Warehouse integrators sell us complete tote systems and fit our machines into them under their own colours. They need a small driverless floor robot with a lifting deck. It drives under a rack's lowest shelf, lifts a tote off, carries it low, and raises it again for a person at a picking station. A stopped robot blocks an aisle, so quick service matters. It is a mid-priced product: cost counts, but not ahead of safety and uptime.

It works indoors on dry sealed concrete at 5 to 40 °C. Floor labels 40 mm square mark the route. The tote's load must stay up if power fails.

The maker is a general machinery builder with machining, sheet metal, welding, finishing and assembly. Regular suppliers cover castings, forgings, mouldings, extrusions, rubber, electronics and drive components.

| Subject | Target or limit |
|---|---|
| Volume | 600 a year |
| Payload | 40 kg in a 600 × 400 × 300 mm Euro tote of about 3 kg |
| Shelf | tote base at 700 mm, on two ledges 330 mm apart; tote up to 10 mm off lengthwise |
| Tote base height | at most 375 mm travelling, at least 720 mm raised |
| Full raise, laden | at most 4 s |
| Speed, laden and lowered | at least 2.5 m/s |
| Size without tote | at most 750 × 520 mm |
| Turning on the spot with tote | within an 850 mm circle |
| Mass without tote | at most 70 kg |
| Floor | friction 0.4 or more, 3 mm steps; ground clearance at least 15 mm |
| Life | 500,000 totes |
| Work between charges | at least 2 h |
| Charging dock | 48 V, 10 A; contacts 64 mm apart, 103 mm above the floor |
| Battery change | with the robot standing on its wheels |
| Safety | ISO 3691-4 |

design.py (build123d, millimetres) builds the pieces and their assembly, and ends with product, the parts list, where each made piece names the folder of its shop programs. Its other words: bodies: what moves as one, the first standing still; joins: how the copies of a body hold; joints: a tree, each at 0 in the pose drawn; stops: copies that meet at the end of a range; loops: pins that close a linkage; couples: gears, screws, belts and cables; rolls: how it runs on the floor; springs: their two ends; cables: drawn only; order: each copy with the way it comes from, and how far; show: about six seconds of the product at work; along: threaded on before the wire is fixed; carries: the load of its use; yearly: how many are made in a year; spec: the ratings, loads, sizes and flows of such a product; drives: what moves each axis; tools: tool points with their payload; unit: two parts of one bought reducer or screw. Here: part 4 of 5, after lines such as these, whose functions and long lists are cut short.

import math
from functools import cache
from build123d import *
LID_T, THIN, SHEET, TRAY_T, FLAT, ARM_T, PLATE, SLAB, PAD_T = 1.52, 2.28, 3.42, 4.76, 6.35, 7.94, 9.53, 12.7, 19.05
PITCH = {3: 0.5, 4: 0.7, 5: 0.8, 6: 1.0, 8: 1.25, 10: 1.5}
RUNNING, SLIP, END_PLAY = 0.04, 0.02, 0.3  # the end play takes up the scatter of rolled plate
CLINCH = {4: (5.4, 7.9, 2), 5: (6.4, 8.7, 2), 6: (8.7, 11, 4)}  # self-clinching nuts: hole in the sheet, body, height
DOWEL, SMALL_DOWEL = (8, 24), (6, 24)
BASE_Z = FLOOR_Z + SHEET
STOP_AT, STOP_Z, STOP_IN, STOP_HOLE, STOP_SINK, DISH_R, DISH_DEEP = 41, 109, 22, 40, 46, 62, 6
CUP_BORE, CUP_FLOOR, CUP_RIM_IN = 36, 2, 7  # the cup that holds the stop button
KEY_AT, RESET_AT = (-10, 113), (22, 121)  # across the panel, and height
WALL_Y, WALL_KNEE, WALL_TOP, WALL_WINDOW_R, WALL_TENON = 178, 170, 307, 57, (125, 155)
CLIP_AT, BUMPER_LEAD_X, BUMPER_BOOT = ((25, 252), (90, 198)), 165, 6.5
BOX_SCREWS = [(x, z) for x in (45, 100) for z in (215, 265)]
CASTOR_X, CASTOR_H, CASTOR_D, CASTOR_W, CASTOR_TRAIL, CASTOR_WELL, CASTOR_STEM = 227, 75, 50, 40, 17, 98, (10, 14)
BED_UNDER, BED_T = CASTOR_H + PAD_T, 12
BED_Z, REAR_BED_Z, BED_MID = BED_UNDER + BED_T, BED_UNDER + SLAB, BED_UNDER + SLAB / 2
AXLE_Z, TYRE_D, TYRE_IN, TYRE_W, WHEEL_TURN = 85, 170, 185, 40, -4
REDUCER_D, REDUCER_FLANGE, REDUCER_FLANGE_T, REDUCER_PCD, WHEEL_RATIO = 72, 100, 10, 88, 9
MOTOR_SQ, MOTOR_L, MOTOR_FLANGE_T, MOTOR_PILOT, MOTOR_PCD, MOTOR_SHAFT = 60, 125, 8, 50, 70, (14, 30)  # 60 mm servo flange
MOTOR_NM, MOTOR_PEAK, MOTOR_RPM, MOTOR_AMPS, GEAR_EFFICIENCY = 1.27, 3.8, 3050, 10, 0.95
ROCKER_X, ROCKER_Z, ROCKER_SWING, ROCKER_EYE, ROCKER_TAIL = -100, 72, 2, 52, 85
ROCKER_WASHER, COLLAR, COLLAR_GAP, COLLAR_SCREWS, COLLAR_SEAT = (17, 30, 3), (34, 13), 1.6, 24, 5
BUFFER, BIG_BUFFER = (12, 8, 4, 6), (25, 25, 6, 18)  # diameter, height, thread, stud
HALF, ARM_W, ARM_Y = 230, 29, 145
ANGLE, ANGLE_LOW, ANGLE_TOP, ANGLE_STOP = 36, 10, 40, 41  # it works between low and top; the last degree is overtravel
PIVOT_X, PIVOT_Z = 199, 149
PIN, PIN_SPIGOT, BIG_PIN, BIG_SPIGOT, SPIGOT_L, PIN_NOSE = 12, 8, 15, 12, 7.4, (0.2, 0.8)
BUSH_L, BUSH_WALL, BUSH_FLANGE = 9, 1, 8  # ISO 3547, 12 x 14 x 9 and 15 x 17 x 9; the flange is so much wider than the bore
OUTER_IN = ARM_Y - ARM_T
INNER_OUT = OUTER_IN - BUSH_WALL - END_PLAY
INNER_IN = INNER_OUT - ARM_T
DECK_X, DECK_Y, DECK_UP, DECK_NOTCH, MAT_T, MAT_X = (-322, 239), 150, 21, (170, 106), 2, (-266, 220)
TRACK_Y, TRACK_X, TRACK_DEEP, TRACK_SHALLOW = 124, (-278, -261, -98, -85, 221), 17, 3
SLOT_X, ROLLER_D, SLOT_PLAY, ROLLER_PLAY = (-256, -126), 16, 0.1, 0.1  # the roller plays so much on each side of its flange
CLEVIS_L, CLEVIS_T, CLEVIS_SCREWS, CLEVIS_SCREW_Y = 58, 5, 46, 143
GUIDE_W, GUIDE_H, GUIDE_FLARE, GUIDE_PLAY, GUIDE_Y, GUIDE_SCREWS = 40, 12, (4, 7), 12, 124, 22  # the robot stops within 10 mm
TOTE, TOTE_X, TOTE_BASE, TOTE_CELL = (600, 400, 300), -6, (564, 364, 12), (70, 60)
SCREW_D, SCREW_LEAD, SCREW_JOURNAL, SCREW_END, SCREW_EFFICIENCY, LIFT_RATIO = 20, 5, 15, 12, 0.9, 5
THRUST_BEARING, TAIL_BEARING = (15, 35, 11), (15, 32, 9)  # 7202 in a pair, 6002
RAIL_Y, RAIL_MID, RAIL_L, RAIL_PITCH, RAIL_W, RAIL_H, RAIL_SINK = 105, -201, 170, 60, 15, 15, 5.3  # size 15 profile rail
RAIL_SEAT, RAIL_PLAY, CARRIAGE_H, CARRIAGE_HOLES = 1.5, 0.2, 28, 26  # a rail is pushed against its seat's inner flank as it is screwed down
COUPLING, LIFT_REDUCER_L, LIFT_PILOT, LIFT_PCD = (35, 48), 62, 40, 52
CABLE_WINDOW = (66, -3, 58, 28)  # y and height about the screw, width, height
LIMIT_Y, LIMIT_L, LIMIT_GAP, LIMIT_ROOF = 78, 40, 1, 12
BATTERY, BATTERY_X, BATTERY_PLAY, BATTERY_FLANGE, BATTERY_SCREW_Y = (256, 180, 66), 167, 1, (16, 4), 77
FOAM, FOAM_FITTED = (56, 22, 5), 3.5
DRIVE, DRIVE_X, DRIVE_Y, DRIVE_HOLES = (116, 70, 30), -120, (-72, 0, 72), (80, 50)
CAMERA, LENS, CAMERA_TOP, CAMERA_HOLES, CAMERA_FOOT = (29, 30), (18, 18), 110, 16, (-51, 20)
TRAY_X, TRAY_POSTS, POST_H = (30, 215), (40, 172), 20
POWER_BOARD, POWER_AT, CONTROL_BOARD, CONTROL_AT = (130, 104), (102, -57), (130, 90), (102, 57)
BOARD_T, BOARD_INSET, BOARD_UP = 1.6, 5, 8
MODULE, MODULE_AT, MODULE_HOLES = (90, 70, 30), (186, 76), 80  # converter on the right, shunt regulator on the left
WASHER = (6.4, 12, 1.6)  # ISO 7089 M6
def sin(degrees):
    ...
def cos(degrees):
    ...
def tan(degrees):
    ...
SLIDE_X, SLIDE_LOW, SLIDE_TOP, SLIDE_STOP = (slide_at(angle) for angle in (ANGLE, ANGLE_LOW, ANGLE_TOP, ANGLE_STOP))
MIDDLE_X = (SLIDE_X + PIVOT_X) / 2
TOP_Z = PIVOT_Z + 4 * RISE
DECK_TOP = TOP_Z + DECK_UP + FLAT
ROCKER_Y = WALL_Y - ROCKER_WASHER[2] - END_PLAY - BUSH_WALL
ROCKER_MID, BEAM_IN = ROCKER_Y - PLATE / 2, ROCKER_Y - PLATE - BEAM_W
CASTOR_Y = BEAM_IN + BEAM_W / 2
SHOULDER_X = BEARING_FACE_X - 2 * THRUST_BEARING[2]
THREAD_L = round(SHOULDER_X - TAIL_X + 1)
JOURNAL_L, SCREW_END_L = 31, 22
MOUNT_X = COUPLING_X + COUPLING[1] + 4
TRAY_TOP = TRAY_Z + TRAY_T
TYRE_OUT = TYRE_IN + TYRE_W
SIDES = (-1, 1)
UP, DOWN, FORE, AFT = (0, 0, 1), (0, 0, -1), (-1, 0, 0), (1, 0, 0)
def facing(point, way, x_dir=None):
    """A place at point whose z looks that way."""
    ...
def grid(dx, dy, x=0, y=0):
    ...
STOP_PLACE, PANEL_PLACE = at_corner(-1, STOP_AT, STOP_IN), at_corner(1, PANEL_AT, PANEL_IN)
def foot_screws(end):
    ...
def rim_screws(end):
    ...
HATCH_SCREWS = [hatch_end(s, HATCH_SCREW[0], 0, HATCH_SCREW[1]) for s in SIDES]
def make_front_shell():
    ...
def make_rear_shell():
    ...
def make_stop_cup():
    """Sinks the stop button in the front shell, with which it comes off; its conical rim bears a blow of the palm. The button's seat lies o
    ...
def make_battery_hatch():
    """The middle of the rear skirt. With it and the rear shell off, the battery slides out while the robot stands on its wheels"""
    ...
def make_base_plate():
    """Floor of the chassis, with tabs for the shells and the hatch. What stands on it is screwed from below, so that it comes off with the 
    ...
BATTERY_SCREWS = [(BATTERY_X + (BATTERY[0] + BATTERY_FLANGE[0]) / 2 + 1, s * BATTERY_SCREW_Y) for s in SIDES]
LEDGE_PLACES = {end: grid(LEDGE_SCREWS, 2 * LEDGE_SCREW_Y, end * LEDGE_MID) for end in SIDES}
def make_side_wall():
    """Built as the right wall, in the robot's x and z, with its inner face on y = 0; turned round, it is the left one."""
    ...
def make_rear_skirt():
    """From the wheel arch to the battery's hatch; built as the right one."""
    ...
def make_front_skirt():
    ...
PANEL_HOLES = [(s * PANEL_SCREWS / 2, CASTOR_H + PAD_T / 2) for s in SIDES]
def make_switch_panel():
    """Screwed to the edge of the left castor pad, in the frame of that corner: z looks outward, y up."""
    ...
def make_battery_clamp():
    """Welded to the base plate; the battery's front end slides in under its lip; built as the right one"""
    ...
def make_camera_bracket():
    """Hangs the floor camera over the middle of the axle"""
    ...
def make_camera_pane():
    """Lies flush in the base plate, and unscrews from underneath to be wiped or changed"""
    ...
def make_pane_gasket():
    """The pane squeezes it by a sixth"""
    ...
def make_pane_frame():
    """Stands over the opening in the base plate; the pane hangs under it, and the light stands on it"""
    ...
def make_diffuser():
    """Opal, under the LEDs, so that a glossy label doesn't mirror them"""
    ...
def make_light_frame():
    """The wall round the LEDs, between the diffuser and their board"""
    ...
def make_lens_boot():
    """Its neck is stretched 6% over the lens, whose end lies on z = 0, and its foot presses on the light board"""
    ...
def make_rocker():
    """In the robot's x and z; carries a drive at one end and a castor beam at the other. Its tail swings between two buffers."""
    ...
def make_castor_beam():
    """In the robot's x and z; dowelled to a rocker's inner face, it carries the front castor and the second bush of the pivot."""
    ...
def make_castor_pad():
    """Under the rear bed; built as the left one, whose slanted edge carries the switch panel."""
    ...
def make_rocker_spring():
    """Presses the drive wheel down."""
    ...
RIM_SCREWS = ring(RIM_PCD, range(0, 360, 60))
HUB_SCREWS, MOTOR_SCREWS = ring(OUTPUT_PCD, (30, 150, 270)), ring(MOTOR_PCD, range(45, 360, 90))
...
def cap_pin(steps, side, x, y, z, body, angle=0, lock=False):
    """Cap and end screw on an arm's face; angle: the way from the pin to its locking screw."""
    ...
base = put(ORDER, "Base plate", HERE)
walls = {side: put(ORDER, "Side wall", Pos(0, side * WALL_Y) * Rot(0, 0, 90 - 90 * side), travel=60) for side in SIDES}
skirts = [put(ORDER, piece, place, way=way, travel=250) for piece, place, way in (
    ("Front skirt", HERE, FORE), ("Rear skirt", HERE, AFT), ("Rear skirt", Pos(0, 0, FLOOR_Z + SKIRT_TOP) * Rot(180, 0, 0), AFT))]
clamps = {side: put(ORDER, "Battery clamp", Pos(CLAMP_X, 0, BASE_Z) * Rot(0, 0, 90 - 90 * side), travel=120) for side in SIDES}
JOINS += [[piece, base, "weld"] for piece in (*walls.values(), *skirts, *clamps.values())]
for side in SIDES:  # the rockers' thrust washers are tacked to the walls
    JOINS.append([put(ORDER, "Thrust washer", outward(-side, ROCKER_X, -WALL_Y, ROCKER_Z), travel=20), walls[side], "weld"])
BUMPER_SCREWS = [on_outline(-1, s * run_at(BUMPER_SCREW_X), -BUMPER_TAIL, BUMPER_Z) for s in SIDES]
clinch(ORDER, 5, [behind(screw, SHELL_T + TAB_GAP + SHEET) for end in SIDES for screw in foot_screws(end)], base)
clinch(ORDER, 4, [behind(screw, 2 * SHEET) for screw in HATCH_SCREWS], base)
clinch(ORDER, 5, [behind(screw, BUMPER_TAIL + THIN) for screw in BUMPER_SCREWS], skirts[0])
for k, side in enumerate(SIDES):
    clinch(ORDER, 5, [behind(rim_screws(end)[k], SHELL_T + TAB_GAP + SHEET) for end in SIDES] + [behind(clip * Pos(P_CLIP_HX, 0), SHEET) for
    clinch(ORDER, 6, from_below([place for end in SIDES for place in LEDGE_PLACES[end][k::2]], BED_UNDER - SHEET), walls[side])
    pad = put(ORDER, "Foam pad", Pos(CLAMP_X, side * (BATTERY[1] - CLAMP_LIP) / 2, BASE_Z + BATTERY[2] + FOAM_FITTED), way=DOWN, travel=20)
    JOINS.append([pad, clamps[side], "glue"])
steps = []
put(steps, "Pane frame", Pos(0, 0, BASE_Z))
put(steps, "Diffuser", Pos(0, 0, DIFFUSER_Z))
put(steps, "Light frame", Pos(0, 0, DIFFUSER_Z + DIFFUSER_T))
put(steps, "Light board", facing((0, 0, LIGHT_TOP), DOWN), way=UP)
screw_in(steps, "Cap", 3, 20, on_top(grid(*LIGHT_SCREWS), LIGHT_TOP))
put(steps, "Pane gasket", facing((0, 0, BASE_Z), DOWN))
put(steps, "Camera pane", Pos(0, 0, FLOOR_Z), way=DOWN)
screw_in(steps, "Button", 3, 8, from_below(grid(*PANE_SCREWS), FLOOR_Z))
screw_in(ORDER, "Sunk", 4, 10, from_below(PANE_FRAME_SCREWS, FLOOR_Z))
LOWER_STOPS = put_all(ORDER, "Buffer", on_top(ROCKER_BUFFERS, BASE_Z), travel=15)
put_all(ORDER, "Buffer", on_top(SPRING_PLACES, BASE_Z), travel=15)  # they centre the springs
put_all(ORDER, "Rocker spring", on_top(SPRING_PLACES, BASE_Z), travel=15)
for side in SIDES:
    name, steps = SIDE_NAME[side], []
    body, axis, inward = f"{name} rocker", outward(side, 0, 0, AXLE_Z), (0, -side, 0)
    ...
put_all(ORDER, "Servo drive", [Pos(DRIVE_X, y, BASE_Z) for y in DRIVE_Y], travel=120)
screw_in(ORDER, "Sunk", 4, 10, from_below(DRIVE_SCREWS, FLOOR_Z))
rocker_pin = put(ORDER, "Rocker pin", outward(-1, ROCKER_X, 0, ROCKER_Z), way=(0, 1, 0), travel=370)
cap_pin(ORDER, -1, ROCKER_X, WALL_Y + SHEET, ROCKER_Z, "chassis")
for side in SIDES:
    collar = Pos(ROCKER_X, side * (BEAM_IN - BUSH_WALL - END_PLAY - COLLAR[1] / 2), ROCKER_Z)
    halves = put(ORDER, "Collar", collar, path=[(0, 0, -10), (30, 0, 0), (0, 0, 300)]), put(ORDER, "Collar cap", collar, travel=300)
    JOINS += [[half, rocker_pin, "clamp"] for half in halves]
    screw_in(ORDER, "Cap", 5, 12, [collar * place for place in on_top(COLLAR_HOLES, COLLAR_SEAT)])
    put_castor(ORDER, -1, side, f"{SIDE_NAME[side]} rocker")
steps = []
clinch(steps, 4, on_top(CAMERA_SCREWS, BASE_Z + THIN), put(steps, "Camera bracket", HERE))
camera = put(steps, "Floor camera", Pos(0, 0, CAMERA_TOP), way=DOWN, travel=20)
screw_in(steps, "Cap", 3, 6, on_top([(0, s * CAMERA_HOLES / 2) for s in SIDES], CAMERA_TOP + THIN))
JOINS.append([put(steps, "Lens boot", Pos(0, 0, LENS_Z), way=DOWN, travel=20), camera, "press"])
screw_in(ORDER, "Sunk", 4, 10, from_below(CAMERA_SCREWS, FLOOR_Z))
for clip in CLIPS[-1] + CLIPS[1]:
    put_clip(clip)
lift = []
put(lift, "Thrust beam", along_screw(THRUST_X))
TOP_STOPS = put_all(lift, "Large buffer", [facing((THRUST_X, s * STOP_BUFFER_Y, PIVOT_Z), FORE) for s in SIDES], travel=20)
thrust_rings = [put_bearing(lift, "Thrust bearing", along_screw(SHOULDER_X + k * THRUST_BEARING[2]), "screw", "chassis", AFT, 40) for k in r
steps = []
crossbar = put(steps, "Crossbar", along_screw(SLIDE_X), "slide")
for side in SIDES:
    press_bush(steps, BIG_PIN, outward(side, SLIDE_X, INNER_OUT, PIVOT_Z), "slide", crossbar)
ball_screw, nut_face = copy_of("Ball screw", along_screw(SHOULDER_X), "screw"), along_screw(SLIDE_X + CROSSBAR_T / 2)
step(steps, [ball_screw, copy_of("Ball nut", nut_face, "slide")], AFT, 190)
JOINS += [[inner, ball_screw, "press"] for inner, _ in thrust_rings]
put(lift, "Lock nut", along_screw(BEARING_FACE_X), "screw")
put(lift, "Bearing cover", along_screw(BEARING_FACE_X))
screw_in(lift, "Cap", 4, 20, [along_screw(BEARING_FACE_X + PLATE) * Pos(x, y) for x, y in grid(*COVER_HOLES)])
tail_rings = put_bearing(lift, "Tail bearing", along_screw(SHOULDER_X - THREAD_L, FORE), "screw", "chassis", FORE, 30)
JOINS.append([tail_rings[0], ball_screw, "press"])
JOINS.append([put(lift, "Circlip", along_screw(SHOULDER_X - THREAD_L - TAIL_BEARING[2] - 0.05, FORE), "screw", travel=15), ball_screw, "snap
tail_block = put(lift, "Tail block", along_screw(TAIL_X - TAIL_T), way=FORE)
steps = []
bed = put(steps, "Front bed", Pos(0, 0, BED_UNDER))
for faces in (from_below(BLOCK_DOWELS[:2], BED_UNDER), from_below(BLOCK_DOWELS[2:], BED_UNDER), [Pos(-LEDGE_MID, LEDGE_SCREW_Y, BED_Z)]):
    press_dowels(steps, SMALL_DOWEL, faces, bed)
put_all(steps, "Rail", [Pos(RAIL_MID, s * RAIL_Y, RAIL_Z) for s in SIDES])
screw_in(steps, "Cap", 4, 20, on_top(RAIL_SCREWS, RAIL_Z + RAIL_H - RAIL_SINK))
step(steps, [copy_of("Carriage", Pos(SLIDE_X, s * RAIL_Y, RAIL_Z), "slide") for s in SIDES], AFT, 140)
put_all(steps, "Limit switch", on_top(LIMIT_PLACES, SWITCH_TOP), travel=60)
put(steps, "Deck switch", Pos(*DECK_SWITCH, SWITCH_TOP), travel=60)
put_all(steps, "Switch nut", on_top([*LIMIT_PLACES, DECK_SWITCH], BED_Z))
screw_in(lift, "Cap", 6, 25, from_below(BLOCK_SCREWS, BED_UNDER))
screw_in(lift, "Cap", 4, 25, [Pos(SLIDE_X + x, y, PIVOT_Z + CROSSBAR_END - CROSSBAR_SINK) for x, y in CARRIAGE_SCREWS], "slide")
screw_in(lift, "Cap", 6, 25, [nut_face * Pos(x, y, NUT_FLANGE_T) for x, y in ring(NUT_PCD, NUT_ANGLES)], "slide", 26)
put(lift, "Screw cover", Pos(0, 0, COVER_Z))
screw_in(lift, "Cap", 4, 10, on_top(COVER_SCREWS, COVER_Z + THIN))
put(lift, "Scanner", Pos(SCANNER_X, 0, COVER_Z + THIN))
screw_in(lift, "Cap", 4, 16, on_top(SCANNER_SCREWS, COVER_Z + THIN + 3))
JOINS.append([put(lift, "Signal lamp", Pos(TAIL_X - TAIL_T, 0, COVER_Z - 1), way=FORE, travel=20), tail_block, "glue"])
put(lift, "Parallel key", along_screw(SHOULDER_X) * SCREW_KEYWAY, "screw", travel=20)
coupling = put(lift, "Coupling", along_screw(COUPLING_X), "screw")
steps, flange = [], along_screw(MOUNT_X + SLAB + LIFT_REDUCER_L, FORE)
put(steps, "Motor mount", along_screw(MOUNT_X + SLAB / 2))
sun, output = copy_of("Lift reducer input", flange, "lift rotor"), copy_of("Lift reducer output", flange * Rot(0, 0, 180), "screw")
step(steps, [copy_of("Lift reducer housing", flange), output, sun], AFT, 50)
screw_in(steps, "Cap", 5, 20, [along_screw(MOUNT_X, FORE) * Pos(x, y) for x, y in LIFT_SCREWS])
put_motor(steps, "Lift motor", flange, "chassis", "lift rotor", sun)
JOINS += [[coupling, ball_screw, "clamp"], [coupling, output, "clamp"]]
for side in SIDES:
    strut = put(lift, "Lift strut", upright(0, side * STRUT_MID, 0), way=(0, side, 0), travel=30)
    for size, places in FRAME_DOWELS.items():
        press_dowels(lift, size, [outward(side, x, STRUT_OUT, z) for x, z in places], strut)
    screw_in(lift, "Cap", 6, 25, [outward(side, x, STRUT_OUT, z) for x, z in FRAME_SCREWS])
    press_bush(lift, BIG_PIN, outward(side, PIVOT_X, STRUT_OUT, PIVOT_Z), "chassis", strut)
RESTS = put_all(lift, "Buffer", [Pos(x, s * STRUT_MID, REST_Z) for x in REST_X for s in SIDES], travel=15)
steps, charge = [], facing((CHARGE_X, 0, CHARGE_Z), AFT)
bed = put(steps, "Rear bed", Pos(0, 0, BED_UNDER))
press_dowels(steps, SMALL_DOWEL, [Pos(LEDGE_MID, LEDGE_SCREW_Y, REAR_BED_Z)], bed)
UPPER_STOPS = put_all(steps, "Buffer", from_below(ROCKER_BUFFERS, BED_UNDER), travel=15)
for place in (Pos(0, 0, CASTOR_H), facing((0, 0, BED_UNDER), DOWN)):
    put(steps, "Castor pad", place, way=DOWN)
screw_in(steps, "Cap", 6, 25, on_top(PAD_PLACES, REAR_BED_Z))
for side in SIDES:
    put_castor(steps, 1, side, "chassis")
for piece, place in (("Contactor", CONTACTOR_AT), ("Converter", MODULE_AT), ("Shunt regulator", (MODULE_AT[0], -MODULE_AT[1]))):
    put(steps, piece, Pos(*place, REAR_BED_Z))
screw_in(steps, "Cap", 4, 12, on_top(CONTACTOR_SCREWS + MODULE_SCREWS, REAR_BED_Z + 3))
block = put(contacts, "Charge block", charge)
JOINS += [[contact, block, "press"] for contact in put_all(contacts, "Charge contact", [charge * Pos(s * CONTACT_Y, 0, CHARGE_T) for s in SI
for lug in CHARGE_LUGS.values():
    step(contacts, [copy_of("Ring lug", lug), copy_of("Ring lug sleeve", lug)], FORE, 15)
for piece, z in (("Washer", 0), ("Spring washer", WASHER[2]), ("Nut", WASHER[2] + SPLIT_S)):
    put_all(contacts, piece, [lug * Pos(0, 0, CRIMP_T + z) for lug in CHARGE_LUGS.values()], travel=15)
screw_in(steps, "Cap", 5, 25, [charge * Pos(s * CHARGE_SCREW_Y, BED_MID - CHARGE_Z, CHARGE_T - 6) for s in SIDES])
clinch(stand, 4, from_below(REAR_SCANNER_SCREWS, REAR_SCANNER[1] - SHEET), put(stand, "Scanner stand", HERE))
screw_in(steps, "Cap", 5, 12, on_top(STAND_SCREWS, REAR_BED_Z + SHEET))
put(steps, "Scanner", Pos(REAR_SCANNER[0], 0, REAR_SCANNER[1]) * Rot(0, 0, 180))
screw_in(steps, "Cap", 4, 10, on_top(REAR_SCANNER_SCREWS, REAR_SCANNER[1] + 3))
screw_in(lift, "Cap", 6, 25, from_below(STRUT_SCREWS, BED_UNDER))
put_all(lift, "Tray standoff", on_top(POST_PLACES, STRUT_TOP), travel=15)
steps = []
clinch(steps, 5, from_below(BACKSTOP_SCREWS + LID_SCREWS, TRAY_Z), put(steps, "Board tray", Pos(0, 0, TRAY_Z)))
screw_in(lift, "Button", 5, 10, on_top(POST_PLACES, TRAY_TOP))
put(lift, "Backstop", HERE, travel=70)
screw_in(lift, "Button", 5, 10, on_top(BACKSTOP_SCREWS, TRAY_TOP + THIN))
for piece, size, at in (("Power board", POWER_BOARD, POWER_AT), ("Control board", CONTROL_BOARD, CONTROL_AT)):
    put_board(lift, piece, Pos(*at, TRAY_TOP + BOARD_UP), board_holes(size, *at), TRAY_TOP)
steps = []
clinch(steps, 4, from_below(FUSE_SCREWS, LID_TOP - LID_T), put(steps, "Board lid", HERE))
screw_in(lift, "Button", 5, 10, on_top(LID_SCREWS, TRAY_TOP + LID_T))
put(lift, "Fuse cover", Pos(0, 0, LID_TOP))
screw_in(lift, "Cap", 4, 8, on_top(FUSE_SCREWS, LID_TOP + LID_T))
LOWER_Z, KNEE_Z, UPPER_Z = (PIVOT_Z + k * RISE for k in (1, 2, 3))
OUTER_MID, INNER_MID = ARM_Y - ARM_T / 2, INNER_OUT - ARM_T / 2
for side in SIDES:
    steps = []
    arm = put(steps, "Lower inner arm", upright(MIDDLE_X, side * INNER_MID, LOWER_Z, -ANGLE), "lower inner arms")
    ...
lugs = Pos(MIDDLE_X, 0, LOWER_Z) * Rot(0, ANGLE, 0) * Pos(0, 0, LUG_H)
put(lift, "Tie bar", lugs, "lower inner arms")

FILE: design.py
screw_in(lift, "Cap", 4, 12, [lugs * Pos(x, y, FLAT) for x, y in BAR_HOLES], "lower inner arms")
put(lift, "Lower axle", outward(1, MIDDLE_X, 0, LOWER_Z), "lower outer arms", travel=300)
for side in SIDES:
    steps = []
    put(steps, "Lower outer arm", upright(MIDDLE_X, side * OUTER_MID, LOWER_Z, ANGLE), "lower outer arms")
    put(steps, "Foot pin", outward(side, SLIDE_X, OUTER_IN, PIVOT_Z), "lower outer arms", (0, -side, 0), 15)
    cap_pin(steps, side, SLIDE_X, ARM_Y, PIVOT_Z, "lower outer arms", ANGLE, lock=True)
    put_group(lift, f"{SIDE_NAME[side]} lower outer arm", steps, (0, side, 0), 60)
    cap_pin(lift, side, MIDDLE_X, ARM_Y, LOWER_Z, "lower outer arms", 180 + ANGLE, lock=True)

# ---------------------------------------------------------------- deck and upper tier
upper = []
deck = put(upper, "Deck plate", Pos(0, 0, TOP_Z + DECK_UP), "deck")
for side in SIDES:
    steps = []
    clevis = put(steps, "Deck clevis", Pos(PIVOT_X, side * INNER_IN, TOP_Z) * Rot(0, 0, 90 + 90 * side) * Rot(90, 0, 0), "deck")
    press_bush(steps, BIG_PIN, outward(side, PIVOT_X, INNER_OUT, TOP_Z), "deck", clevis)
    put(steps, "Knee pin", outward(side, PIVOT_X, OUTER_IN, TOP_Z), "upper outer arms", (0, -side, 0), 25)
    put_group(upper, f"{SIDE_NAME[side]} clevis", steps, DOWN, 30)
screw_in(upper, "Cap", 4, 10, from_below(CLEVIS_PLACES, TOP_Z + DECK_UP - CLEVIS_T), "deck")
for side in SIDES:
    put(upper, "Deck track", upright(0, side * (TRACK_Y - PLATE / 2), TOP_Z), "deck", DOWN, 50)
screw_in(upper, "Sunk", 4, 16, on_top(TRACK_SCREWS, DECK_TOP), "deck")
for side in SIDES:
    put(upper, "Tote guide", upright(0, side * GUIDE_Y, DECK_TOP), "deck", UP)
screw_in(upper, "Cap", 4, 16, from_below(GUIDE_PLACES, TOP_Z + DECK_UP), "deck")
MATS = put_all(upper, "Deck mat", [Pos(sum(MAT_X) / 2, s * (DECK_Y + DECK_NOTCH[1]) / 2, DECK_TOP) for s in SIDES], "deck")
JOINS += [[mat, deck, "glue"] for mat in MATS]
put(upper, "Roller axle", outward(1, SLIDE_X, 0, TOP_Z), "upper inner arms", travel=300)
for side in SIDES:
    put(upper, "Roller", outward(side, SLIDE_X, TRACK_Y + ROLLER_PLAY, TOP_Z), "upper inner arms")  # it turns freely on the axle
    steps = []
    arm = put(steps, "Upper inner arm", upright(MIDDLE_X, side * INNER_MID, UPPER_Z, -ANGLE), "upper inner arms")
    for bore, x, z in ((PIN, MIDDLE_X, UPPER_Z), (BIG_PIN, PIVOT_X, KNEE_Z)):
        press_bush(steps, bore, outward(side, x, INNER_OUT, z), "upper inner arms", arm)
    put_group(upper, f"{SIDE_NAME[side]} upper inner arm", steps, (0, side, 0), 40)
    cap_pin(upper, side, SLIDE_X, INNER_OUT, TOP_Z, "upper inner arms", -ANGLE)
put(upper, "Upper axle", outward(1, MIDDLE_X, 0, UPPER_Z), "upper outer arms", travel=300)
for side in SIDES:
    put(upper, "Upper outer arm", upright(MIDDLE_X, side * OUTER_MID, UPPER_Z, ANGLE), "upper outer arms", (0, side, 0))
    for x, z in ((MIDDLE_X, UPPER_Z), (PIVOT_X, TOP_Z)):
        cap_pin(upper, side, x, ARM_Y, z, "upper outer arms", 180 + ANGLE, lock=True)
put_group(lift, "upper tier", upper, UP, 80)
for side in SIDES:
    for x, body, angle in ((SLIDE_X, "upper outer arms", ANGLE), (PIVOT_X, "lower outer arms", 180 + ANGLE)):
        put(lift, "Knee pin", outward(side, x, OUTER_IN, KNEE_Z), body, (0, -side, 0), 30)
        cap_pin(lift, side, x, ARM_Y, KNEE_Z, body, angle, lock=True)
put_group(ORDER, "lift", lift, UP, 340)  # it comes down on the walls' ledges, where two pins find their holes
screw_in(ORDER, "Cap", 6, 20, on_top(LEDGE_PLACES[-1], BED_Z) + on_top(LEDGE_PLACES[1], REAR_BED_Z))
for piece, side in (("Safety relay", -1), ("Computer", 1)):
    put(ORDER, piece, upright(0, side * WALL_Y, 0), way=UP, travel=130)
    screw_in(ORDER, "Cap", 4, 8, [outward(side, x, WALL_Y + SHEET, z) for x, z in BOX_SCREWS])
put(ORDER, "Antenna", upright(0, WALL_Y, 0) * facing(ANTENNA_AT, AFT), travel=15)

# ---------------------------------------------------------------- wheels
for side in SIDES:
    body, wheel, steps = f"{SIDE_NAME[side]} wheel", outward(side, 0, 0, AXLE_Z) * Rot(0, 0, WHEEL_TURN), []
    put(ORDER, "Hub", wheel, body, travel=20)
    screw_in(ORDER, "Cap", 6, 16, [wheel * Pos(x, y, TYRE_OUT - HUB_SINK) for x, y in HUB_SCREWS], body)
    rim, tyre = put(steps, "Rim", wheel, body), copy_of("Tyre", wheel, body)
    steps.append({"put": [tyre], "in_place": "poured"})  # it is injected round the rim, in a mould
    JOINS.append([tyre, rim, "overmould"])
    put_group(ORDER, body, steps, (0, side, 0), 60)
    screw_in(ORDER, "Button", 5, 16, [wheel * Pos(x, y, TYRE_OUT - RIM_SINK) for x, y in RIM_SCREWS], body)

# ---------------------------------------------------------------- controls, battery, bumper, shells and the load
STOP_BUTTON, KEY_SWITCH, RESET_KNOB = (place * Rot(0, 0, 90) for place in (STOP_PLACE * Pos(0, STOP_Z), PANEL_PLACE * Pos(*KEY_AT), PANEL_PLACE * Pos(*RESET_AT)))
KEY_ON = KEY_SWITCH * Rot(0, 0, 180)


def put_switch(steps, name, part, place, turned, panel, contacts=True):
    step(steps, [copy_of(f"{name} body", place), copy_of(f"{name} {part}", turned, name.lower())], z_of(place), 60)
    put(steps, f"{name} nut", place * Pos(0, 0, ESTOP_PANEL - panel), way=z_of(place, -1))
    if contacts:
        put(steps, f"{name} contacts", place, way=z_of(place, -1), travel=20)


steps = []
put(steps, "Switch panel", PANEL_PLACE)
put_switch(steps, "Reset button", "cap", RESET_KNOB, RESET_KNOB, SHEET, contacts=False)
put_switch(steps, "Key switch", "lock", KEY_SWITCH, KEY_ON, SHEET)
put_group(ORDER, "switch panel", steps, z_of(PANEL_PLACE), 70)
screw_in(ORDER, "Button", 5, 12, [PANEL_PLACE * Pos(*at) for at in PANEL_HOLES])
put(ORDER, "Battery", Pos(BATTERY_X, 0, BASE_Z), way=AFT, travel=300)
screw_in(ORDER, "Cap", 4, 8, on_top(BATTERY_SCREWS, BASE_Z + BATTERY_FLANGE[1]))
put(ORDER, "Battery hatch", HERE, way=AFT)
screw_in(ORDER, "Sunk", 4, 10, HATCH_SCREWS)
JOINS.append([put(ORDER, "Bumper", HERE, way=FORE, travel=220), skirts[0], "glue"])  # the strip is soft, and is laid on from its boot
screw_in(ORDER, "Button", 5, 8, BUMPER_SCREWS)
steps = []
shell = put(steps, "Front shell", HERE)
JOINS.append([put(steps, "Stop cup", STOP_BUTTON), shell, "glue"])
put_switch(steps, "Stop button", "head", STOP_BUTTON, STOP_BUTTON, CUP_FLOOR)
put_group(ORDER, "front shell", steps, FORE, 360)
put(ORDER, "Rear shell", HERE, way=AFT, travel=360)
screw_in(ORDER, "Button", 5, 10, [screw for end in SIDES for screw in foot_screws(end) + rim_screws(end)])
KEY_RING_PLACE = PANEL_PLACE * Pos(*KEY_AT) * Pos(-KEY_RING / 2 * sin(MAIN_SWITCH_DRAWN), -KEY_RING / 2 * cos(MAIN_SWITCH_DRAWN), KEY_EYE[1])
key = put(ORDER, "Key", KEY_ON * Rot(0, 0, MAIN_SWITCH_DRAWN), "key switch")
spare = put(ORDER, "Spare key", KEY_RING_PLACE * Pos(0, (KEY_RING_WIRE - KEY_RING - KEY_EYE[0]) / 2 + 0.1) * Rot(0, 90, 0), "key switch", z_of(KEY_SWITCH), 60)
key_ring = copy_of("Key ring", KEY_RING_PLACE, "key switch")
ORDER.append({"put": [key_ring], "in_place": "threaded"})
JOINS += [[key_ring, key, "linked"], [spare, key_ring, "linked"]]
tote = put(ORDER, "Tote", Pos(TOTE_X, 0, DECK_TOP + MAT_T), "deck")
JOINS += [[tote, mat, "rests"] for mat in MATS]


def copies(piece, part):
    return [place * part for place in PLACES[piece]]


if __name__ == "__main__":
    assembly = Compound(children=[
        *copies("Base plate", make_base_plate()),  # Base plate
        *copies("Side wall", make_side_wall()),  # Side wall
        *copies("Front skirt", make_front_skirt()),  # Front skirt
        *copies("Rear skirt", make_rear_skirt()),  # Rear skirt
        *copies("Battery clamp", make_battery_clamp()),  # Battery clamp
        *copies("Clinch nut M5", make_clinch_nut(5)),  # Clinch nut M5
        *copies("Clinch nut M6", make_clinch_nut(6)),  # Clinch nut M6
        *copies("Foam pad", make_foam_pad()),  # Foam pad
        *copies("Camera pane", make_camera_pane()),  # Camera pane
        *copies("Pane gasket", make_pane_gasket()),  # Pane gasket
        *copies("Pane frame", make_pane_frame()),  # Pane frame
        *copies("Diffuser", make_diffuser()),  # Diffuser
        *copies("Light frame", make_light_frame()),  # Light frame
        *copies("Board standoff", make_board_post_standoff()),  # Board standoff
        *copies("Light board", make_light_board()),  # Light board
        *copies("Buffer", make_buffer(*BUFFER)),  # Buffer
        *copies("Switch panel", make_switch_panel()),  # Switch panel
        *copies("Rocker", make_rocker()),  # Rocker
        *copies("Bush 15", make_bush(BIG_PIN)),  # Bush 15
        *copies("Wheel reducer input", make_reducer_input()),  # Wheel reducer input
        *copies("Wheel reducer housing", make_wheel_reducer_housing()),  # Wheel reducer housing
        *copies("Wheel reducer output", make_wheel_reducer_output()),  # Wheel reducer output
        *copies("Servo motor case", make_servo_motor_case()),  # Servo motor case
        *copies("Servo motor rotor", make_servo_motor_rotor()),  # Servo motor rotor
        *copies("Rocker pin", make_rocker_pin()),  # Rocker pin
        *copies("Thrust washer", make_washer(*ROCKER_WASHER)),  # Thrust washer
        *copies("Collar", make_collar()),  # Collar
        *copies("Collar cap", make_collar_cap()),  # Collar cap
        *copies("Pivot cap", make_pivot_cap()),  # Pivot cap
        *copies("Rocker spring", make_rocker_spring()),  # Rocker spring
        *copies("Servo drive", make_servo_drive()),  # Servo drive
        *copies("Castor beam", make_castor_beam()),  # Castor beam
        *copies("Castor plate", make_castor_plate()),  # Castor plate
        *copies("Castor fork", make_castor_fork()),  # Castor fork
        *copies("Castor wheels", make_castor_wheels()),  # Castor wheels
        *copies("Camera bracket", make_camera_bracket()),  # Camera bracket
        *copies("Clinch nut M4", make_clinch_nut(4)),  # Clinch nut M4
        *copies("Floor camera", make_camera()),  # Floor camera
        *copies("Lens boot", make_lens_boot()),  # Lens boot
        *copies("Safety relay", make_safety_relay()),  # Safety relay
        *copies("Cable clip band", make_p_clip_band()),  # Cable clip band
        *copies("Cable clip liner", make_p_clip_liner()),  # Cable clip liner
        *copies("Computer", make_computer()),  # Computer
        *copies("Antenna", make_antenna()),  # Antenna
        *copies("Thrust beam", make_thrust_beam()),  # Thrust beam
        *copies("Large buffer", make_buffer(*BIG_BUFFER)),  # Large buffer
        *copies("Thrust bearing inner ring", make_inner_ring(*THRUST_BEARING)),  # Thrust bearing inner ring
        *copies("Thrust bearing outer ring", make_outer_ring(*THRUST_BEARING)),  # Thrust bearing outer ring
        *copies("Crossbar", make_crossbar()),  # Crossbar
        *copies("Ball screw", make_ball_screw()),  # Ball screw
        *copies("Ball nut", make_ball_nut()),  # Ball nut
        *copies("Lock nut", make_lock_nut()),  # Lock nut
        *copies("Bearing cover", make_bearing_cover()),  # Bearing cover
        *copies("Parallel key", make_screw_key_key()),  # Parallel key
        *copies("Coupling", make_coupling()),  # Coupling
        *copies("Motor mount", make_motor_mount()),  # Motor mount
        *copies("Lift reducer input", make_reducer_input()),  # Lift reducer input
        *copies("Lift reducer output", make_lift_reducer_output()),  # Lift reducer output
        *copies("Lift reducer housing", make_lift_reducer_housing()),  # Lift reducer housing
        *copies("Lift motor case", make_servo_motor_case()),  # Lift motor case
        *copies("Lift motor rotor", make_servo_motor_rotor()),  # Lift motor rotor
        *copies("Lift strut", make_lift_strut()),  # Lift strut
        *copies("Dowel", make_dowel(*DOWEL)),  # Dowel
        *copies("Small dowel", make_dowel(*SMALL_DOWEL)),  # Small dowel
        *copies("Diamond pin", make_diamond_pin(*DOWEL)),  # Diamond pin
        *copies("Small diamond pin", make_diamond_pin(*SMALL_DOWEL)),  # Small diamond pin
        *copies("Tail bearing inner ring", make_inner_ring(*TAIL_BEARING)),  # Tail bearing inner ring
        *copies("Tail bearing outer ring", make_outer_ring(*TAIL_BEARING)),  # Tail bearing outer ring
        *copies("Circlip", make_circlip_ring()),  # Circlip
        *copies("Tail block", make_tail_block()),  # Tail block
        *copies("Screw cover", make_screw_cover()),  # Screw cover
        *copies("Signal lamp", make_signal_lamp()),  # Signal lamp
        *copies("Scanner", make_scanner()),  # Scanner
        *copies("Scanner stand", make_scanner_stand()),  # Scanner stand
        *copies("Front bed", make_front_bed()),  # Front bed
        *copies("Rail", make_rail()),  # Rail
        *copies("Carriage", make_carriage()),  # Carriage
        *copies("Limit switch", make_limit_switch()),  # Limit switch
        *copies("Deck switch", make_limit_switch()),  # Deck switch
        *copies("Switch nut", make_nut(8, 13, 4)),  # Switch nut
        *copies("Rear bed", make_rear_bed()),  # Rear bed
        *copies("Castor pad", make_castor_pad()),  # Castor pad
        *copies("Contactor", make_contactor()),  # Contactor
        *copies("Converter", make_converter()),  # Converter
        *copies("Shunt regulator", make_shunt_regulator()),  # Shunt regulator
        *copies("Charge block", make_charge_block()),  # Charge block
        *copies("Charge contact", make_charge_contact()),  # Charge contact
        *copies("Ring lug", make_crimp_terminal()),  # Ring lug
        *copies("Ring lug sleeve", make_crimp_sleeve()),  # Ring lug sleeve
        *copies("Washer", make_washer(*WASHER)),  # Washer
        *copies("Spring washer", make_split_washer()),  # Spring washer
        *copies("Nut", make_nut(6, 10, 5.2)),  # Nut
        *copies("Tray standoff", make_tray_post_standoff()),  # Tray standoff
        *copies("Board tray", make_board_tray()),  # Board tray
        *copies("Backstop", make_backstop()),  # Backstop
        *copies("Power board", make_power_board()),  # Power board
        *copies("Control board", make_control_board()),  # Control board
        *copies("Board lid", make_board_lid()),  # Board lid
        *copies("Fuse cover", make_fuse_cover()),  # Fuse cover
        *copies("Lower inner arm", make_lower_inner_arm()),  # Lower inner arm
        *copies("Bush 12", make_bush(PIN)),  # Bush 12
        *copies("Foot pin", make_foot_pin()),  # Foot pin
        *copies("Tie bar", make_tie_bar()),  # Tie bar
        *copies("Lower axle", make_lower_axle()),  # Lower axle
        *copies("Lower outer arm", make_lower_outer_arm()),  # Lower outer arm
        *copies("Deck plate", make_deck_plate()),  # Deck plate
        *copies("Deck clevis", make_deck_clevis()),  # Deck clevis
        *copies("Knee pin", make_knee_pin()),  # Knee pin
        *copies("Deck track", make_deck_track()),  # Deck track
        *copies("Tote guide", make_tote_guide()),  # Tote guide
        *copies("Deck mat", make_deck_mat()),  # Deck mat
        *copies("Roller axle", make_roller_axle()),  # Roller axle
        *copies("Roller", make_roller()),  # Roller
        *copies("Upper inner arm", make_upper_inner_arm()),  # Upper inner arm
        *copies("Upper axle", make_upper_axle()),  # Upper axle
        *copies("Upper outer arm", make_upper_outer_arm()),  # Upper outer arm
        *copies("Hub", make_hub()),  # Hub
        *copies("Rim", make_rim()),  # Rim
        *copies("Tyre", make_tyre()),  # Tyre
        *copies("Bumper", make_bumper()),  # Bumper
        *copies("Front shell", make_front_shell()),  # Front shell
        *copies("Rear shell", make_rear_shell()),  # Rear shell
        *copies("Stop cup", make_stop_cup()),  # Stop cup
        *copies("Stop button body", make_estop_body()),  # Stop button body
        *copies("Stop button head", make_estop_head()),  # Stop button head
        *copies("Stop button nut", make_estop_nut()),  # Stop button nut
        *copies("Stop button contacts", make_estop_contacts()),  # Stop button contacts
        *copies("Key switch body", make_main_switch_head()),  # Key switch body
        *copies("Key switch lock", make_main_switch_lock()),  # Key switch lock

        *copies("Key", make_main_switch_key()),  # Key
        *copies("Key switch nut", make_main_switch_nut()),  # Key switch nut
        *copies("Key switch contacts", make_main_switch_contacts()),  # Key switch contacts
        *copies("Reset button body", make_reset_body()),  # Reset button body
        *copies("Reset button cap", make_reset_button()),  # Reset button cap
        *copies("Reset button nut", make_reset_nut()),  # Reset button nut
        *copies("Spare key", make_spare_key()),  # Spare key
        *copies("Key ring", make_key_ring()),  # Key ring
        *copies("Battery", make_battery()),  # Battery
        *copies("Battery hatch", make_battery_hatch()),  # Battery hatch
        *copies("Tote", make_tote()),  # Tote
        *copies("Cap screw M3x6", make_cap_screw(3, 6)),  # Cap screw M3x6
        *copies("Cap screw M3x20", make_cap_screw(3, 20)),  # Cap screw M3x20
        *copies("Button screw M3x8", make_button_screw(3, 8)),  # Button screw M3x8
        *copies("Cap screw M5x25", make_cap_screw(5, 25)),  # Cap screw M5x25
        *copies("Cap screw M5x16", make_cap_screw(5, 16)),  # Cap screw M5x16
        *copies("Sunk screw M5x16", make_sunk_screw(5, 16)),  # Sunk screw M5x16
        *copies("Sunk screw M4x10", make_sunk_screw(4, 10)),  # Sunk screw M4x10
        *copies("Cap screw M5x12", make_cap_screw(5, 12)),  # Cap screw M5x12
        *copies("Cap screw M4x8", make_cap_screw(4, 8)),  # Cap screw M4x8
        *copies("Button screw M5x8", make_button_screw(5, 8)),  # Button screw M5x8
        *copies("Cap screw M6x25", make_cap_screw(6, 25)),  # Cap screw M6x25
        *copies("Cap screw M4x12", make_cap_screw(4, 12)),  # Cap screw M4x12
        *copies("Cap screw M5x20", make_cap_screw(5, 20)),  # Cap screw M5x20
        *copies("Cap screw M4x20", make_cap_screw(4, 20)),  # Cap screw M4x20
        *copies("Cap screw M4x25", make_cap_screw(4, 25)),  # Cap screw M4x25
        *copies("Button screw M5x10", make_button_screw(5, 10)),  # Button screw M5x10
        *copies("Cap screw M4x10", make_cap_screw(4, 10)),  # Cap screw M4x10
        *copies("Sunk screw M4x16", make_sunk_screw(4, 16)),  # Sunk screw M4x16
        *copies("Cap screw M6x16", make_cap_screw(6, 16)),  # Cap screw M6x16
        *copies("Button screw M5x16", make_button_screw(5, 16)),  # Button screw M5x16
        *copies("Button screw M5x12", make_button_screw(5, 12)),  # Button screw M5x12
        *copies("Cap screw M4x16", make_cap_screw(4, 16)),  # Cap screw M4x16
        *copies("Cap screw M6x20", make_cap_screw(6, 20)),  # Cap screw M6x20
        *copies("Cap screw M6x45", make_cap_screw(6, 45)),  # Cap screw M6x45
    ])


# ================================================================ the product
def made(material, finish, **more):
    return {"material": material, "finish": finish, **more}


def bought(name, material, finish, grams, *threads, **more):
    return {"bought": name, "material": material, "finish": finish, "grams": grams, **({"threads": list(threads)} if threads else {}), **more}


def male(d, z0, z1, pitch=None):
    return {"male": True, "d": d, "pitch": pitch or PITCH[d], "from": [0, 0, z0], "to": [0, 0, z1]}


def female(d, z0, z1, places=((0, 0),), pitch=None):
    return [{"male": False, "d": d, "pitch": pitch or PITCH[d], "from": [x, y, z0], "to": [x, y, z1]} for x, y in places]


def bearing(piece, name, grams):
    return {f"{piece} {part} ring": bought(name, "bearing steel", "ground steel", share * grams) for part, share in (("inner", 0.4), ("outer", 0.6))}


STEEL, STRONG_STEEL, PIN_STEEL, ALUMINIUM, SOFT_ALUMINIUM = "mild steel S235", "structural steel S355", "steel C45", "aluminium 6061-T6", "aluminium 5052-H32"
TEAL, ZINC, BLACK, ANODISED, BLACK_ANODISED, NICKEL = "#2aa3b8 paint", "zinc steel", "black paint", "anodised aluminium", "black anodised aluminium", "nickel"
MADE = {
    "Front shell": made("PC-ABS", TEAL, inside="#b9b2a4 plastic"), "Rear shell": made("PC-ABS", TEAL, inside="#b9b2a4 plastic"),
    **{piece: made(STEEL, ZINC) for piece in ("Base plate", "Side wall", "Front skirt", "Rear skirt", "Battery clamp", "Battery hatch", "Camera bracket", "Scanner stand", "Rocker",
                                              "Bearing cover", "Pivot cap")},
    **{piece: made(STEEL, BLACK) for piece in ("Switch panel", "Backstop")},
    **{piece: made(STRONG_STEEL, NICKEL) for piece in ("Upper outer arm", "Upper inner arm", "Tie bar")},
    **{piece: made("structural steel S690", NICKEL) for piece in ("Lower outer arm", "Lower inner arm")},  # a deck that jams near the top would bring S355 close to its yield
    **{piece: made(PIN_STEEL, ZINC) for piece in ("Knee pin", "Foot pin", "Rocker pin", "Lower axle", "Upper axle", "Roller axle")},
    **{piece: made(ALUMINIUM, ANODISED) for piece in ("Hub", "Rim", "Castor beam", "Castor pad", "Front bed", "Rear bed", "Lift strut", "Thrust beam", "Motor mount", "Tail block",
                                                      "Crossbar", "Screw cover", "Board tray", "Deck track", "Deck clevis")},
    "Deck plate": made(ALUMINIUM, BLACK_ANODISED), "Stop cup": made(ALUMINIUM, BLACK_ANODISED), "Board lid": made(SOFT_ALUMINIUM, BLACK),
    "Deck mat": made("rubber NBR", "black rubber"), "Tyre": made("TPU", "#2b2c3c rubber"),
    **{piece: made("acetal (POM)", "black plastic") for piece in ("Roller", "Tote guide", "Charge block")},
    "Camera pane": made("acrylic", "clear"), "Diffuser": made("acrylic", "white plastic"),
    "Charge contact": made("brass C360", "nickel"), "Rocker spring": made("spring steel", "blackened steel"),
    **{piece: made("FR4", "green") for piece in ("Power board", "Control board", "Light board")},
    "Pane frame": made(ALUMINIUM, BLACK_ANODISED), "Light frame": made(ALUMINIUM, ANODISED), "Fuse cover": made(SOFT_ALUMINIUM, BLACK),
    "Pane gasket": made("rubber NBR", "black rubber"), "Lens boot": made("rubber EPDM", "black rubber"),
}
MOTOR = "servo motor 48 V 400 W, 60 flange, 1.27 N m, with spring-applied brake {} N m and absolute encoder"
WHEEL_REDUCER = f"planetary wheel reducer {WHEEL_RATIO}:1, clamp hub input, flange output on preloaded angular-contact bearings, 2300 N radial, 110 N m tilting, sealed"
LIFT_REDUCER = f"planetary reducer {LIFT_RATIO}:1, 60 flange, clamp hub input, sealed"
BALL_SCREW = f"ball screw and nut {SCREW_D} x {SCREW_LEAD}, thread {THREAD_L} long, 15.2 kN dynamic, 38 kN static"
GUIDE, CASTOR = f"profile rail and carriage 15, standard, {RAIL_L} long, 11.4 kN", f"twin-wheel swivel castor {CASTOR_D}, polyurethane, stem M10, 80 kg"
STOP, KEY_SELECTOR = "emergency stop button 22 mm, 30 mm head, twist release, 2 NC", "key selector 22 mm for run, off and tow, key withdrawable, 3 NO: one for each side, and one for both"
RESET, CLIP = "panel push button 16 mm, momentary, flush, 3 A, lit 24 V", "P-clip 6 mm, band 12 wide, rubber-lined steel, M5"
SPLIT_COLLAR, RING_LUG = "two-piece clamp collar {} x {} x {}".format(BIG_PIN, *COLLAR), "crimp ring terminal M6, blue, 1.5-2.5 mm2"
SWITCH = f"inductive proximity switch M8 x {LIMIT_L}, 24 V, PNP, normally {{}}, range 2 mm on all metals"
BOUGHT = {
    **{f"{motor} {part}": bought(MOTOR.format(brake), material, finish, grams) for motor, brake in (("Servo motor", 1.3), ("Lift motor", 2.2))
       for part, material, finish, grams in (("case", "aluminium", BLACK, 1150), ("rotor", "steel", "bright steel", 350))},
    "Wheel reducer housing": bought(WHEEL_REDUCER, "steel", "grey steel", 1050, *female(5, 0, REDUCER_FLANGE_T, MOTOR_SCREWS)),
    "Wheel reducer output": bought(WHEEL_REDUCER, "steel", "bright steel", 400, *female(6, OUTPUT_Y - MOTOR_Y, OUTPUT_Y - MOTOR_Y - 10, HUB_SCREWS)),
    "Wheel reducer input": bought(WHEEL_REDUCER, "steel", "bright steel", 90),
    "Lift reducer housing": bought(LIFT_REDUCER, "steel", "grey steel", 620, *female(5, 0, REDUCER_FLANGE_T + 2, MOTOR_SCREWS),
                                   *female(5, LIFT_REDUCER_L, LIFT_REDUCER_L - 10, LIFT_SCREWS)),
    "Lift reducer output": bought(LIFT_REDUCER, "steel", "bright steel", 200),
    "Lift reducer input": bought(LIFT_REDUCER, "steel", "bright steel", 90),
    "Coupling": bought("jaw coupling 35 x 48, keyed clamp hubs, bores 12 and 14, 12 N m rated, 24 N m peak", "aluminium", ANODISED, 95),
    "Ball screw": bought(BALL_SCREW, "bearing steel", "bright steel", 500, male(SCREW_JOURNAL, 21, JOURNAL_L, 1)),
    "Ball nut": bought(BALL_SCREW, "bearing steel", "grey steel", 338),
    "Lock nut": bought("bearing lock nut KM2, M15x1, self-locking", "steel", "blackened steel", 10, *female(SCREW_JOURNAL, 0, 5, pitch=1)),
    "Circlip": bought("shaft circlip DIN 471 15 x 1, groove 14.3 x 1.1", "spring steel", "blackened steel", 0.7),
    "Parallel key": bought("parallel key DIN6885 A 4 x 4 x 16, steel C45", "steel C45", "bright steel", 1.9),
    "Cable clip band": bought(CLIP, "zinc steel", ZINC, 4.4), "Cable clip liner": bought(CLIP, "rubber", "black rubber", 0.7, flexible=True),
    "Rail": bought(GUIDE, "bearing steel", "ground steel", 247),
    "Carriage": bought(GUIDE, "bearing steel", "ground steel", 180, *female(4, CARRIAGE_H, CARRIAGE_H - 5, grid(CARRIAGE_HOLES, CARRIAGE_HOLES))),
    "Collar": bought(SPLIT_COLLAR, "steel", "blackened steel", 31, *female(5, -COLLAR_GAP / 2, -9, COLLAR_HOLES)), "Collar cap": bought(SPLIT_COLLAR, "steel", "blackened steel", 26),
    **bearing("Thrust bearing", "angular contact ball bearing 7202-2RS, 15 x 35 x 11", 45),
    **bearing("Tail bearing", "BEARING 6002", 30),
    **{f"Bush {d}": bought(f"flanged composite bush {d} x {d + 2} x {BUSH_L}, flange {d + BUSH_FLANGE}", "mild steel strip with sintered bronze and PTFE lining",
                           "tin-plated steel", d / 3) for d in (PIN, BIG_PIN)},
    **{piece: bought(f"polyurethane buffer {d} x {h}, 90 Shore A, stud M{m} x {stud}", "polyurethane", "black rubber", grams, male(m, 0, -stud))
       for piece, (d, h, m, stud), grams in (("Buffer", BUFFER, 3), ("Large buffer", BIG_BUFFER, 24))},
    "Castor plate": bought(CASTOR, "steel", ZINC, 100, male(CASTOR_STEM[0], 0, CASTOR_STEM[1])), "Castor fork": bought(CASTOR, "steel", ZINC, 110),
    "Castor wheels": bought(CASTOR, "polyurethane", "dark grey rubber", 100),
    "Battery": bought("lithium iron phosphate battery pack 48 V 12 Ah, 40 A, 80 A for 5 s, with protection board, thermistors and CAN", "aluminium", "dark blue paint", 5400),
    "Servo drive": bought("servo drive 48 V, 10 A, 30 A peak, CANopen, with safe torque off, brake output, inputs for release and second current limit, and encoder output", "aluminium", BLACK_ANODISED, 260,
                          *female(4, 0, 8, grid(*DRIVE_HOLES)[::3])),
    "Contactor": bought("sealed DC contactor 48 V 50 A, coil 24 V, with terminal cover", "pa6", "black plastic", 140),
    "Converter": bought("sealed DC converter, 36 to 75 V in, 24 V 5 A out, 93%, with enable input, for chassis mounting", "aluminium", ANODISED, 300),
    "Shunt regulator": bought("shunt regulator 56.5 V with braking resistor, 50 W, 800 W for 2 s", "aluminium", ANODISED, 260),
    "Safety relay": bought("programmable safety relay 24 V, PL d, with scanner, contact strip and encoder inputs, safely limited speed, and instant and delayed outputs",
                           "pa6", "yellow plastic", 300, *female(4, 0, -7, BOX_SCREWS)),
    "Computer": bought("fanless navigation computer 24 V 10 W with Wi-Fi radio", "aluminium", "grey paint", 260, *female(4, 0, 7, BOX_SCREWS),
                       {"male": False, "d": ANTENNA_THREAD[0], "pitch": ANTENNA_THREAD[1], "from": list(ANTENNA_AT), "to": [ANTENNA_AT[0] - ANTENNA_THREAD[2] - 1, *ANTENNA_AT[1:]]}),
    "Antenna": bought("Wi-Fi stub antenna 80 long, SMA", "pa6", "black plastic", 10, male(ANTENNA_THREAD[0], 0, -ANTENNA_THREAD[2], ANTENNA_THREAD[1])),
    "Floor camera": bought("code-reading camera 29 x 29, 100 frames a second, USB, 5 V 2 W, with 110 degree lens and polariser", "aluminium", BLACK_ANODISED, 60,
                           *female(3, 0, -5, [(0, s * CAMERA_HOLES / 2) for s in SIDES])),
    "Scanner": bought("safety laser scanner 24 V 4 W, IEC 61496 type 3, protective field 4 m, two OSSD outputs and Ethernet", "pc", "black plastic", 450),
    "Signal lamp": bought("self-adhesive LED signal bar 24 V 1 W, green", "pc", "dark green plastic", 8),
    **{piece: bought(SWITCH.format(rest), "brass", "nickel", 18, male(8, 0, -LIMIT_L, 1)) for piece, rest in (("Limit switch", "open"), ("Deck switch", "closed"))},
    "Ring lug": bought(RING_LUG, "copper, tinned", "tin", 1.06), "Ring lug sleeve": bought(RING_LUG, "pvc", "blue plastic", 0.09),
    "Spring washer": bought("spring lock washer M6, DIN 127 B, 6.1 x 11.8 x 1.6", "zinc steel", ZINC, 0.86),
    "Switch nut": {"bought": "ISO4035 M8x1"}, "Nut": {"bought": "ISO4032 M6"}, "Washer": {"bought": "ISO7089 M6"}, "Thrust washer": {"bought": "ISO7089 M16"},
    **{piece: {"bought": "ISO2338 {}x{}".format(*size)} for piece, size in (("Dowel", DOWEL), ("Small dowel", SMALL_DOWEL))},
    **{piece: bought(f"diamond dowel pin {d} x {length}, hardened and ground, round end s6, lands {d - RUNNING:g} across", "bearing steel", "ground steel", grams)
       for piece, (d, length), grams in (("Diamond pin", DOWEL, 7.7), ("Small diamond pin", SMALL_DOWEL, 4.2))},
    **{f"Clinch nut M{d}": {"bought": f"CLINCH M{d}"} for d in CLINCH},
    "Foam pad": bought("self-adhesive EPDM foam pad {} x {} x {}".format(*FOAM), "foam", "black rubber", 1),
    "Board standoff": bought("male-female hexagon standoff M3 x 8 + 6, 5.5 across flats, brass", "brass", "brass", 1.8, male(3, -0.75, -6), *female(3, BOARD_UP, BOARD_UP - 6)),
    "Tray standoff": bought("male-female hexagon standoff M5 x 20 + 8, 8 across flats, brass", "brass", "brass", 9.2, male(5, -1.2, -8), *female(5, POST_H, POST_H - 10)),
    "Stop button body": bought(STOP, "pa6", "black plastic", 14, male(22, -13, -0.5, 1.5)),
    "Stop button head": bought(STOP, "pa6", "red plastic", 9),
    "Stop button nut": bought(STOP, "pa6", "grey plastic", 4, *female(22, -8, -2, pitch=1.5)),
    "Stop button contacts": bought(STOP, "pa6", "grey plastic", 28),
    "Key switch body": bought(KEY_SELECTOR, "pa6", "chrome", 12, male(22, -2, -16, 1.5)),
    "Key switch lock": bought(KEY_SELECTOR, "zinc alloy", "brass", 15), "Key": bought(KEY_SELECTOR, "brass", "brass", 9),
    "Key switch nut": bought(KEY_SELECTOR, "pa6", "grey plastic", 2.5, *female(22, -2, -7, pitch=1.5)),
    "Key ring": bought("key ring 23, wire 1.4", "spring steel", "nickel", 0.9), "Spare key": bought("spare key of the main switch", "brass", "nickel", 9),
    "Key switch contacts": bought(KEY_SELECTOR, "pa6", "grey plastic", 28),
    "Reset button body": bought(RESET, "stainless steel 304", "stainless steel", 13.7, male(16, 0, -15, 1)),
    "Reset button cap": bought(RESET, "stainless steel 304", "stainless steel", 2.3),
    "Reset button nut": bought(RESET, "nickel brass", "nickel", 2.4, *female(16, -2, -5, pitch=1)),
    "Bumper": bought("safety contact strip 14 x 7, EPDM, with 8k2 end resistor", "rubber EPDM", "black rubber", 70),
    "Tote": bought("Euro stacking tote 600 x 400 x 300", "pp", "#696a6c plastic", 2800, prop=True),
    **{piece: {"bought": standard, "finish": "blackened steel" if piece.startswith(("Button", "Cap")) else ZINC} for piece, standard in SCREWS.items()},
}

ALONG_X, ALONG_Y = [1, 0, 0], [0, 1, 0]
SWING = [ANGLE_LOW - ANGLE, ANGLE_STOP - ANGLE]
STROKE = [SLIDE_LOW - SLIDE_X, SLIDE_STOP - SLIDE_X]
WHEEL_GAIN = WHEEL_RATIO * GEAR_EFFICIENCY
LIFT_GAIN = LIFT_RATIO * GEAR_EFFICIENCY * SCREW_EFFICIENCY * 2000 * math.pi / SCREW_LEAD
PAYLOAD = 40


def hinge(name, on, moves, at, axis=ALONG_Y, **more):
    return {"name": name, "type": "hinge", "on": on, "moves": moves, "at": list(at), "axis": list(axis), **more}


def swing(times):
    return sorted(times * angle for angle in SWING)


JOINTS = [
    *[hinge(f"{name} rocker", "chassis", f"{name} rocker", (ROCKER_X, side * (BEAM_IN + ROCKER_Y) / 2, ROCKER_Z), range=[-ROCKER_SWING, ROCKER_SWING]) for side, name in SIDE_NAME.items()],
    *[hinge(f"{name} {part}", f"{name} rocker", f"{name} {part}", (0, side * y, AXLE_Z)) for side, name in SIDE_NAME.items()
      for part, y in (("wheel", OUTPUT_Y - 15), ("rotor", MOTOR_Y))],
    *[joint for (end, side), name in CASTOR_NAME.items() for joint in (
        hinge(f"{name} swivel", "chassis" if end > 0 else f"{SIDE_NAME[side]} rocker", f"{name} fork", (end * CASTOR_X, side * CASTOR_Y, CASTOR_H - 14), UP),
        hinge(f"{name} castor wheels", f"{name} fork", f"{name} castor wheels", (end * CASTOR_X + CASTOR_TRAIL, side * CASTOR_Y, CASTOR_D / 2)))],
    {"name": "lift", "type": "slide", "on": "chassis", "moves": "slide", "at": [SLIDE_X, 0, PIVOT_Z], "axis": ALONG_X, "range": STROKE},
    hinge("screw", "chassis", "screw", (SHOULDER_X, 0, PIVOT_Z), ALONG_X),
    hinge("lift rotor", "chassis", "lift rotor", (MOUNT_X + SLAB + LIFT_REDUCER_L, 0, PIVOT_Z), ALONG_X),
    hinge("fixed pivot", "chassis", "lower inner arms", (PIVOT_X, 0, PIVOT_Z), range=swing(1)),
    hinge("lower middle", "lower inner arms", "lower outer arms", (MIDDLE_X, 0, LOWER_Z), range=swing(-2)),
    hinge("front knee", "lower inner arms", "upper outer arms", (SLIDE_X, 0, KNEE_Z), range=swing(-2)),
    hinge("upper middle", "upper outer arms", "upper inner arms", (MIDDLE_X, 0, UPPER_Z), range=swing(2)),
    hinge("deck pivot", "upper outer arms", "deck", (PIVOT_X, 0, TOP_Z), range=swing(1)),
    hinge("key", "chassis", "key switch", KEY_SWITCH.position, z_of(KEY_SWITCH), range=[0, 90]),
    *[{"name": name, "type": "slide", "on": "chassis", "moves": f"{name} button", "at": list((place * Pos(0, 0, top)).position), "axis": list(z_of(place, -1)), "range": [0, travel]}
      for name, place, top, travel in (("stop", STOP_BUTTON, ESTOP_RISE, ESTOP_TRAVEL), ("reset", RESET_KNOB, RESET_HEAD_H, RESET_TRAVEL))],
]

# ================================================================ cables
# Where the sockets stand on the boards, about each board's middle.
POWER_SOCKETS = {"left drive": (-41, -30), "lift drive": (-41, 0), "right drive": (-41, 30), "contactor": (30, -22), "battery": (50, 12), "charger": (48, 36),
                 "shunt": (14, 25), "key": (2, -17), "relay": (7, -6), "converter": (18, 4)}
CONTROL_SOCKETS = {"left drive": (-50, -31), "lamp": (-34, -20), "light": (-50, -12), "lift drive": (-50, 4), "low limit": (-34, 13), "top limit": (-34, 22), "right drive": (-50, 31),
                   "relay": (42, -30), "24 V": (52, 3), "battery": (52, -14), "computer": (50, 26)}
LIGHT_SOCKET = (-29, -16)
BOARD_TOP = TRAY_TOP + BOARD_UP + BOARD_T
ARCH_Z, HIGH_Z, WINDOW_Z, RISER_X = BOARD_TOP + 33, BOARD_TOP + 41, PIVOT_Z + CABLE_WINDOW[1], (-52, 13, 22)
CLIP_OUT = P_CLIP_D / 2 + P_CLIP_LINER + P_CLIP_T
CHANNEL_Y, CLIP_Y = WALL_Y - BOX_DEEP / 2, WALL_Y - CLIP_OUT
BOX_FRONT, BOX_REAR = BOX_X[0] - BOX_PLUG_L, BOX_X[1] + BOX_PLUG_L
UNDER_BED_Z, LEAD_Z, MODULE_TOP = BED_UNDER - 7, BASE_Z + DRIVE[2] + 4.5, REAR_BED_Z + MODULE[2] + 6
BATTERY_PLUG = (BATTERY_X + BATTERY[0] / 2 + 6, BASE_Z + BATTERY_PLUG_TOP)
LIFT_FLANGE_X, PLUG_OUT = MOUNT_X + SLAB + LIFT_REDUCER_L, MOTOR_SQ / 2 + 10
POWER_LEAD, SIGNAL_LEAD, RED, BLUE = "black rubber", "grey rubber", "red rubber", "blue rubber"


def cable(d, finish, *corners, ends_on="chassis"):
    """A cable along these corners, each rounded to a little over three diameters."""
    points = [Vector(corner) for corner in corners]
    ways = [(b - a).normalized() for a, b in zip(points, points[1:])]
    through = [(points[0], ways[0])]
    for point, before, after in zip(points[1:], ways, ways[1:]):
        lead = 3.2 * d * tan(before.get_angle(after) / 2)
        through += [(point - before * lead, before), (point + after * lead, after)]
    through = [a for a, b in zip(through, through[1:] + [(points[-1], None)]) if (a[0] - b[0]).length > 1.5 or a is through[0]]
    return {"d": d, "finish": finish, "through": [["chassis", list(point), list(way)] for point, way in through] + [[ends_on, list(points[-1]), list(ways[-1])]]}


def socket(board, name, z=ARCH_Z, aside=0):
    """Down from that height into a socket of a board."""
    (x, y), (u, v) = (POWER_AT, POWER_SOCKETS[name]) if board == "power" else (CONTROL_AT, CONTROL_SOCKETS[name])
    return [(x + u, y + v + aside, z), (x + u, y + v + aside, BOARD_TOP)]


def drive_plug(k, name):
    y = DRIVE_Y[k] + DRIVE_PLUGS[name]
    return [(DRIVE_X + DRIVE_PLUG_X, y, LEAD_Z), (DRIVE_X + DRIVE_PLUG_X + 10, y, LEAD_Z)]


def up_and_aft(low_y, y, x, z=LEAD_Z, riser=RISER_X[0], high=WINDOW_Z):
    """Up behind the front bed, and aft through a window of the motor mount."""
    return [(riser, low_y, z), (riser, y, high), (x, y, high)]


def point_of(place, x, y, z):
    return tuple((place * Pos(x, y, z)).position)


def through_clip(side, k, plug):
    """Aft through a clip on a side wall, and into the front of the case behind it."""
    x, z = -CLIP_AT[k][0], CLIP_AT[k][1] - P_CLIP_HX
    return [(x - 10, side * CLIP_Y, z), (x + 14, side * CLIP_Y, z), (BOX_FRONT - 12, side * CHANNEL_Y, BOX_PLUGS[plug]), (BOX_FRONT, side * CHANNEL_Y, BOX_PLUGS[plug])]


def from_behind(side, x, plug, aside=0):
    """Forward from behind the arms into the rear of the case on a side wall."""
    return [(x, side * CHANNEL_Y + aside, BOX_PLUGS[plug]), (BOX_REAR, side * CHANNEL_Y + aside, BOX_PLUGS[plug])]
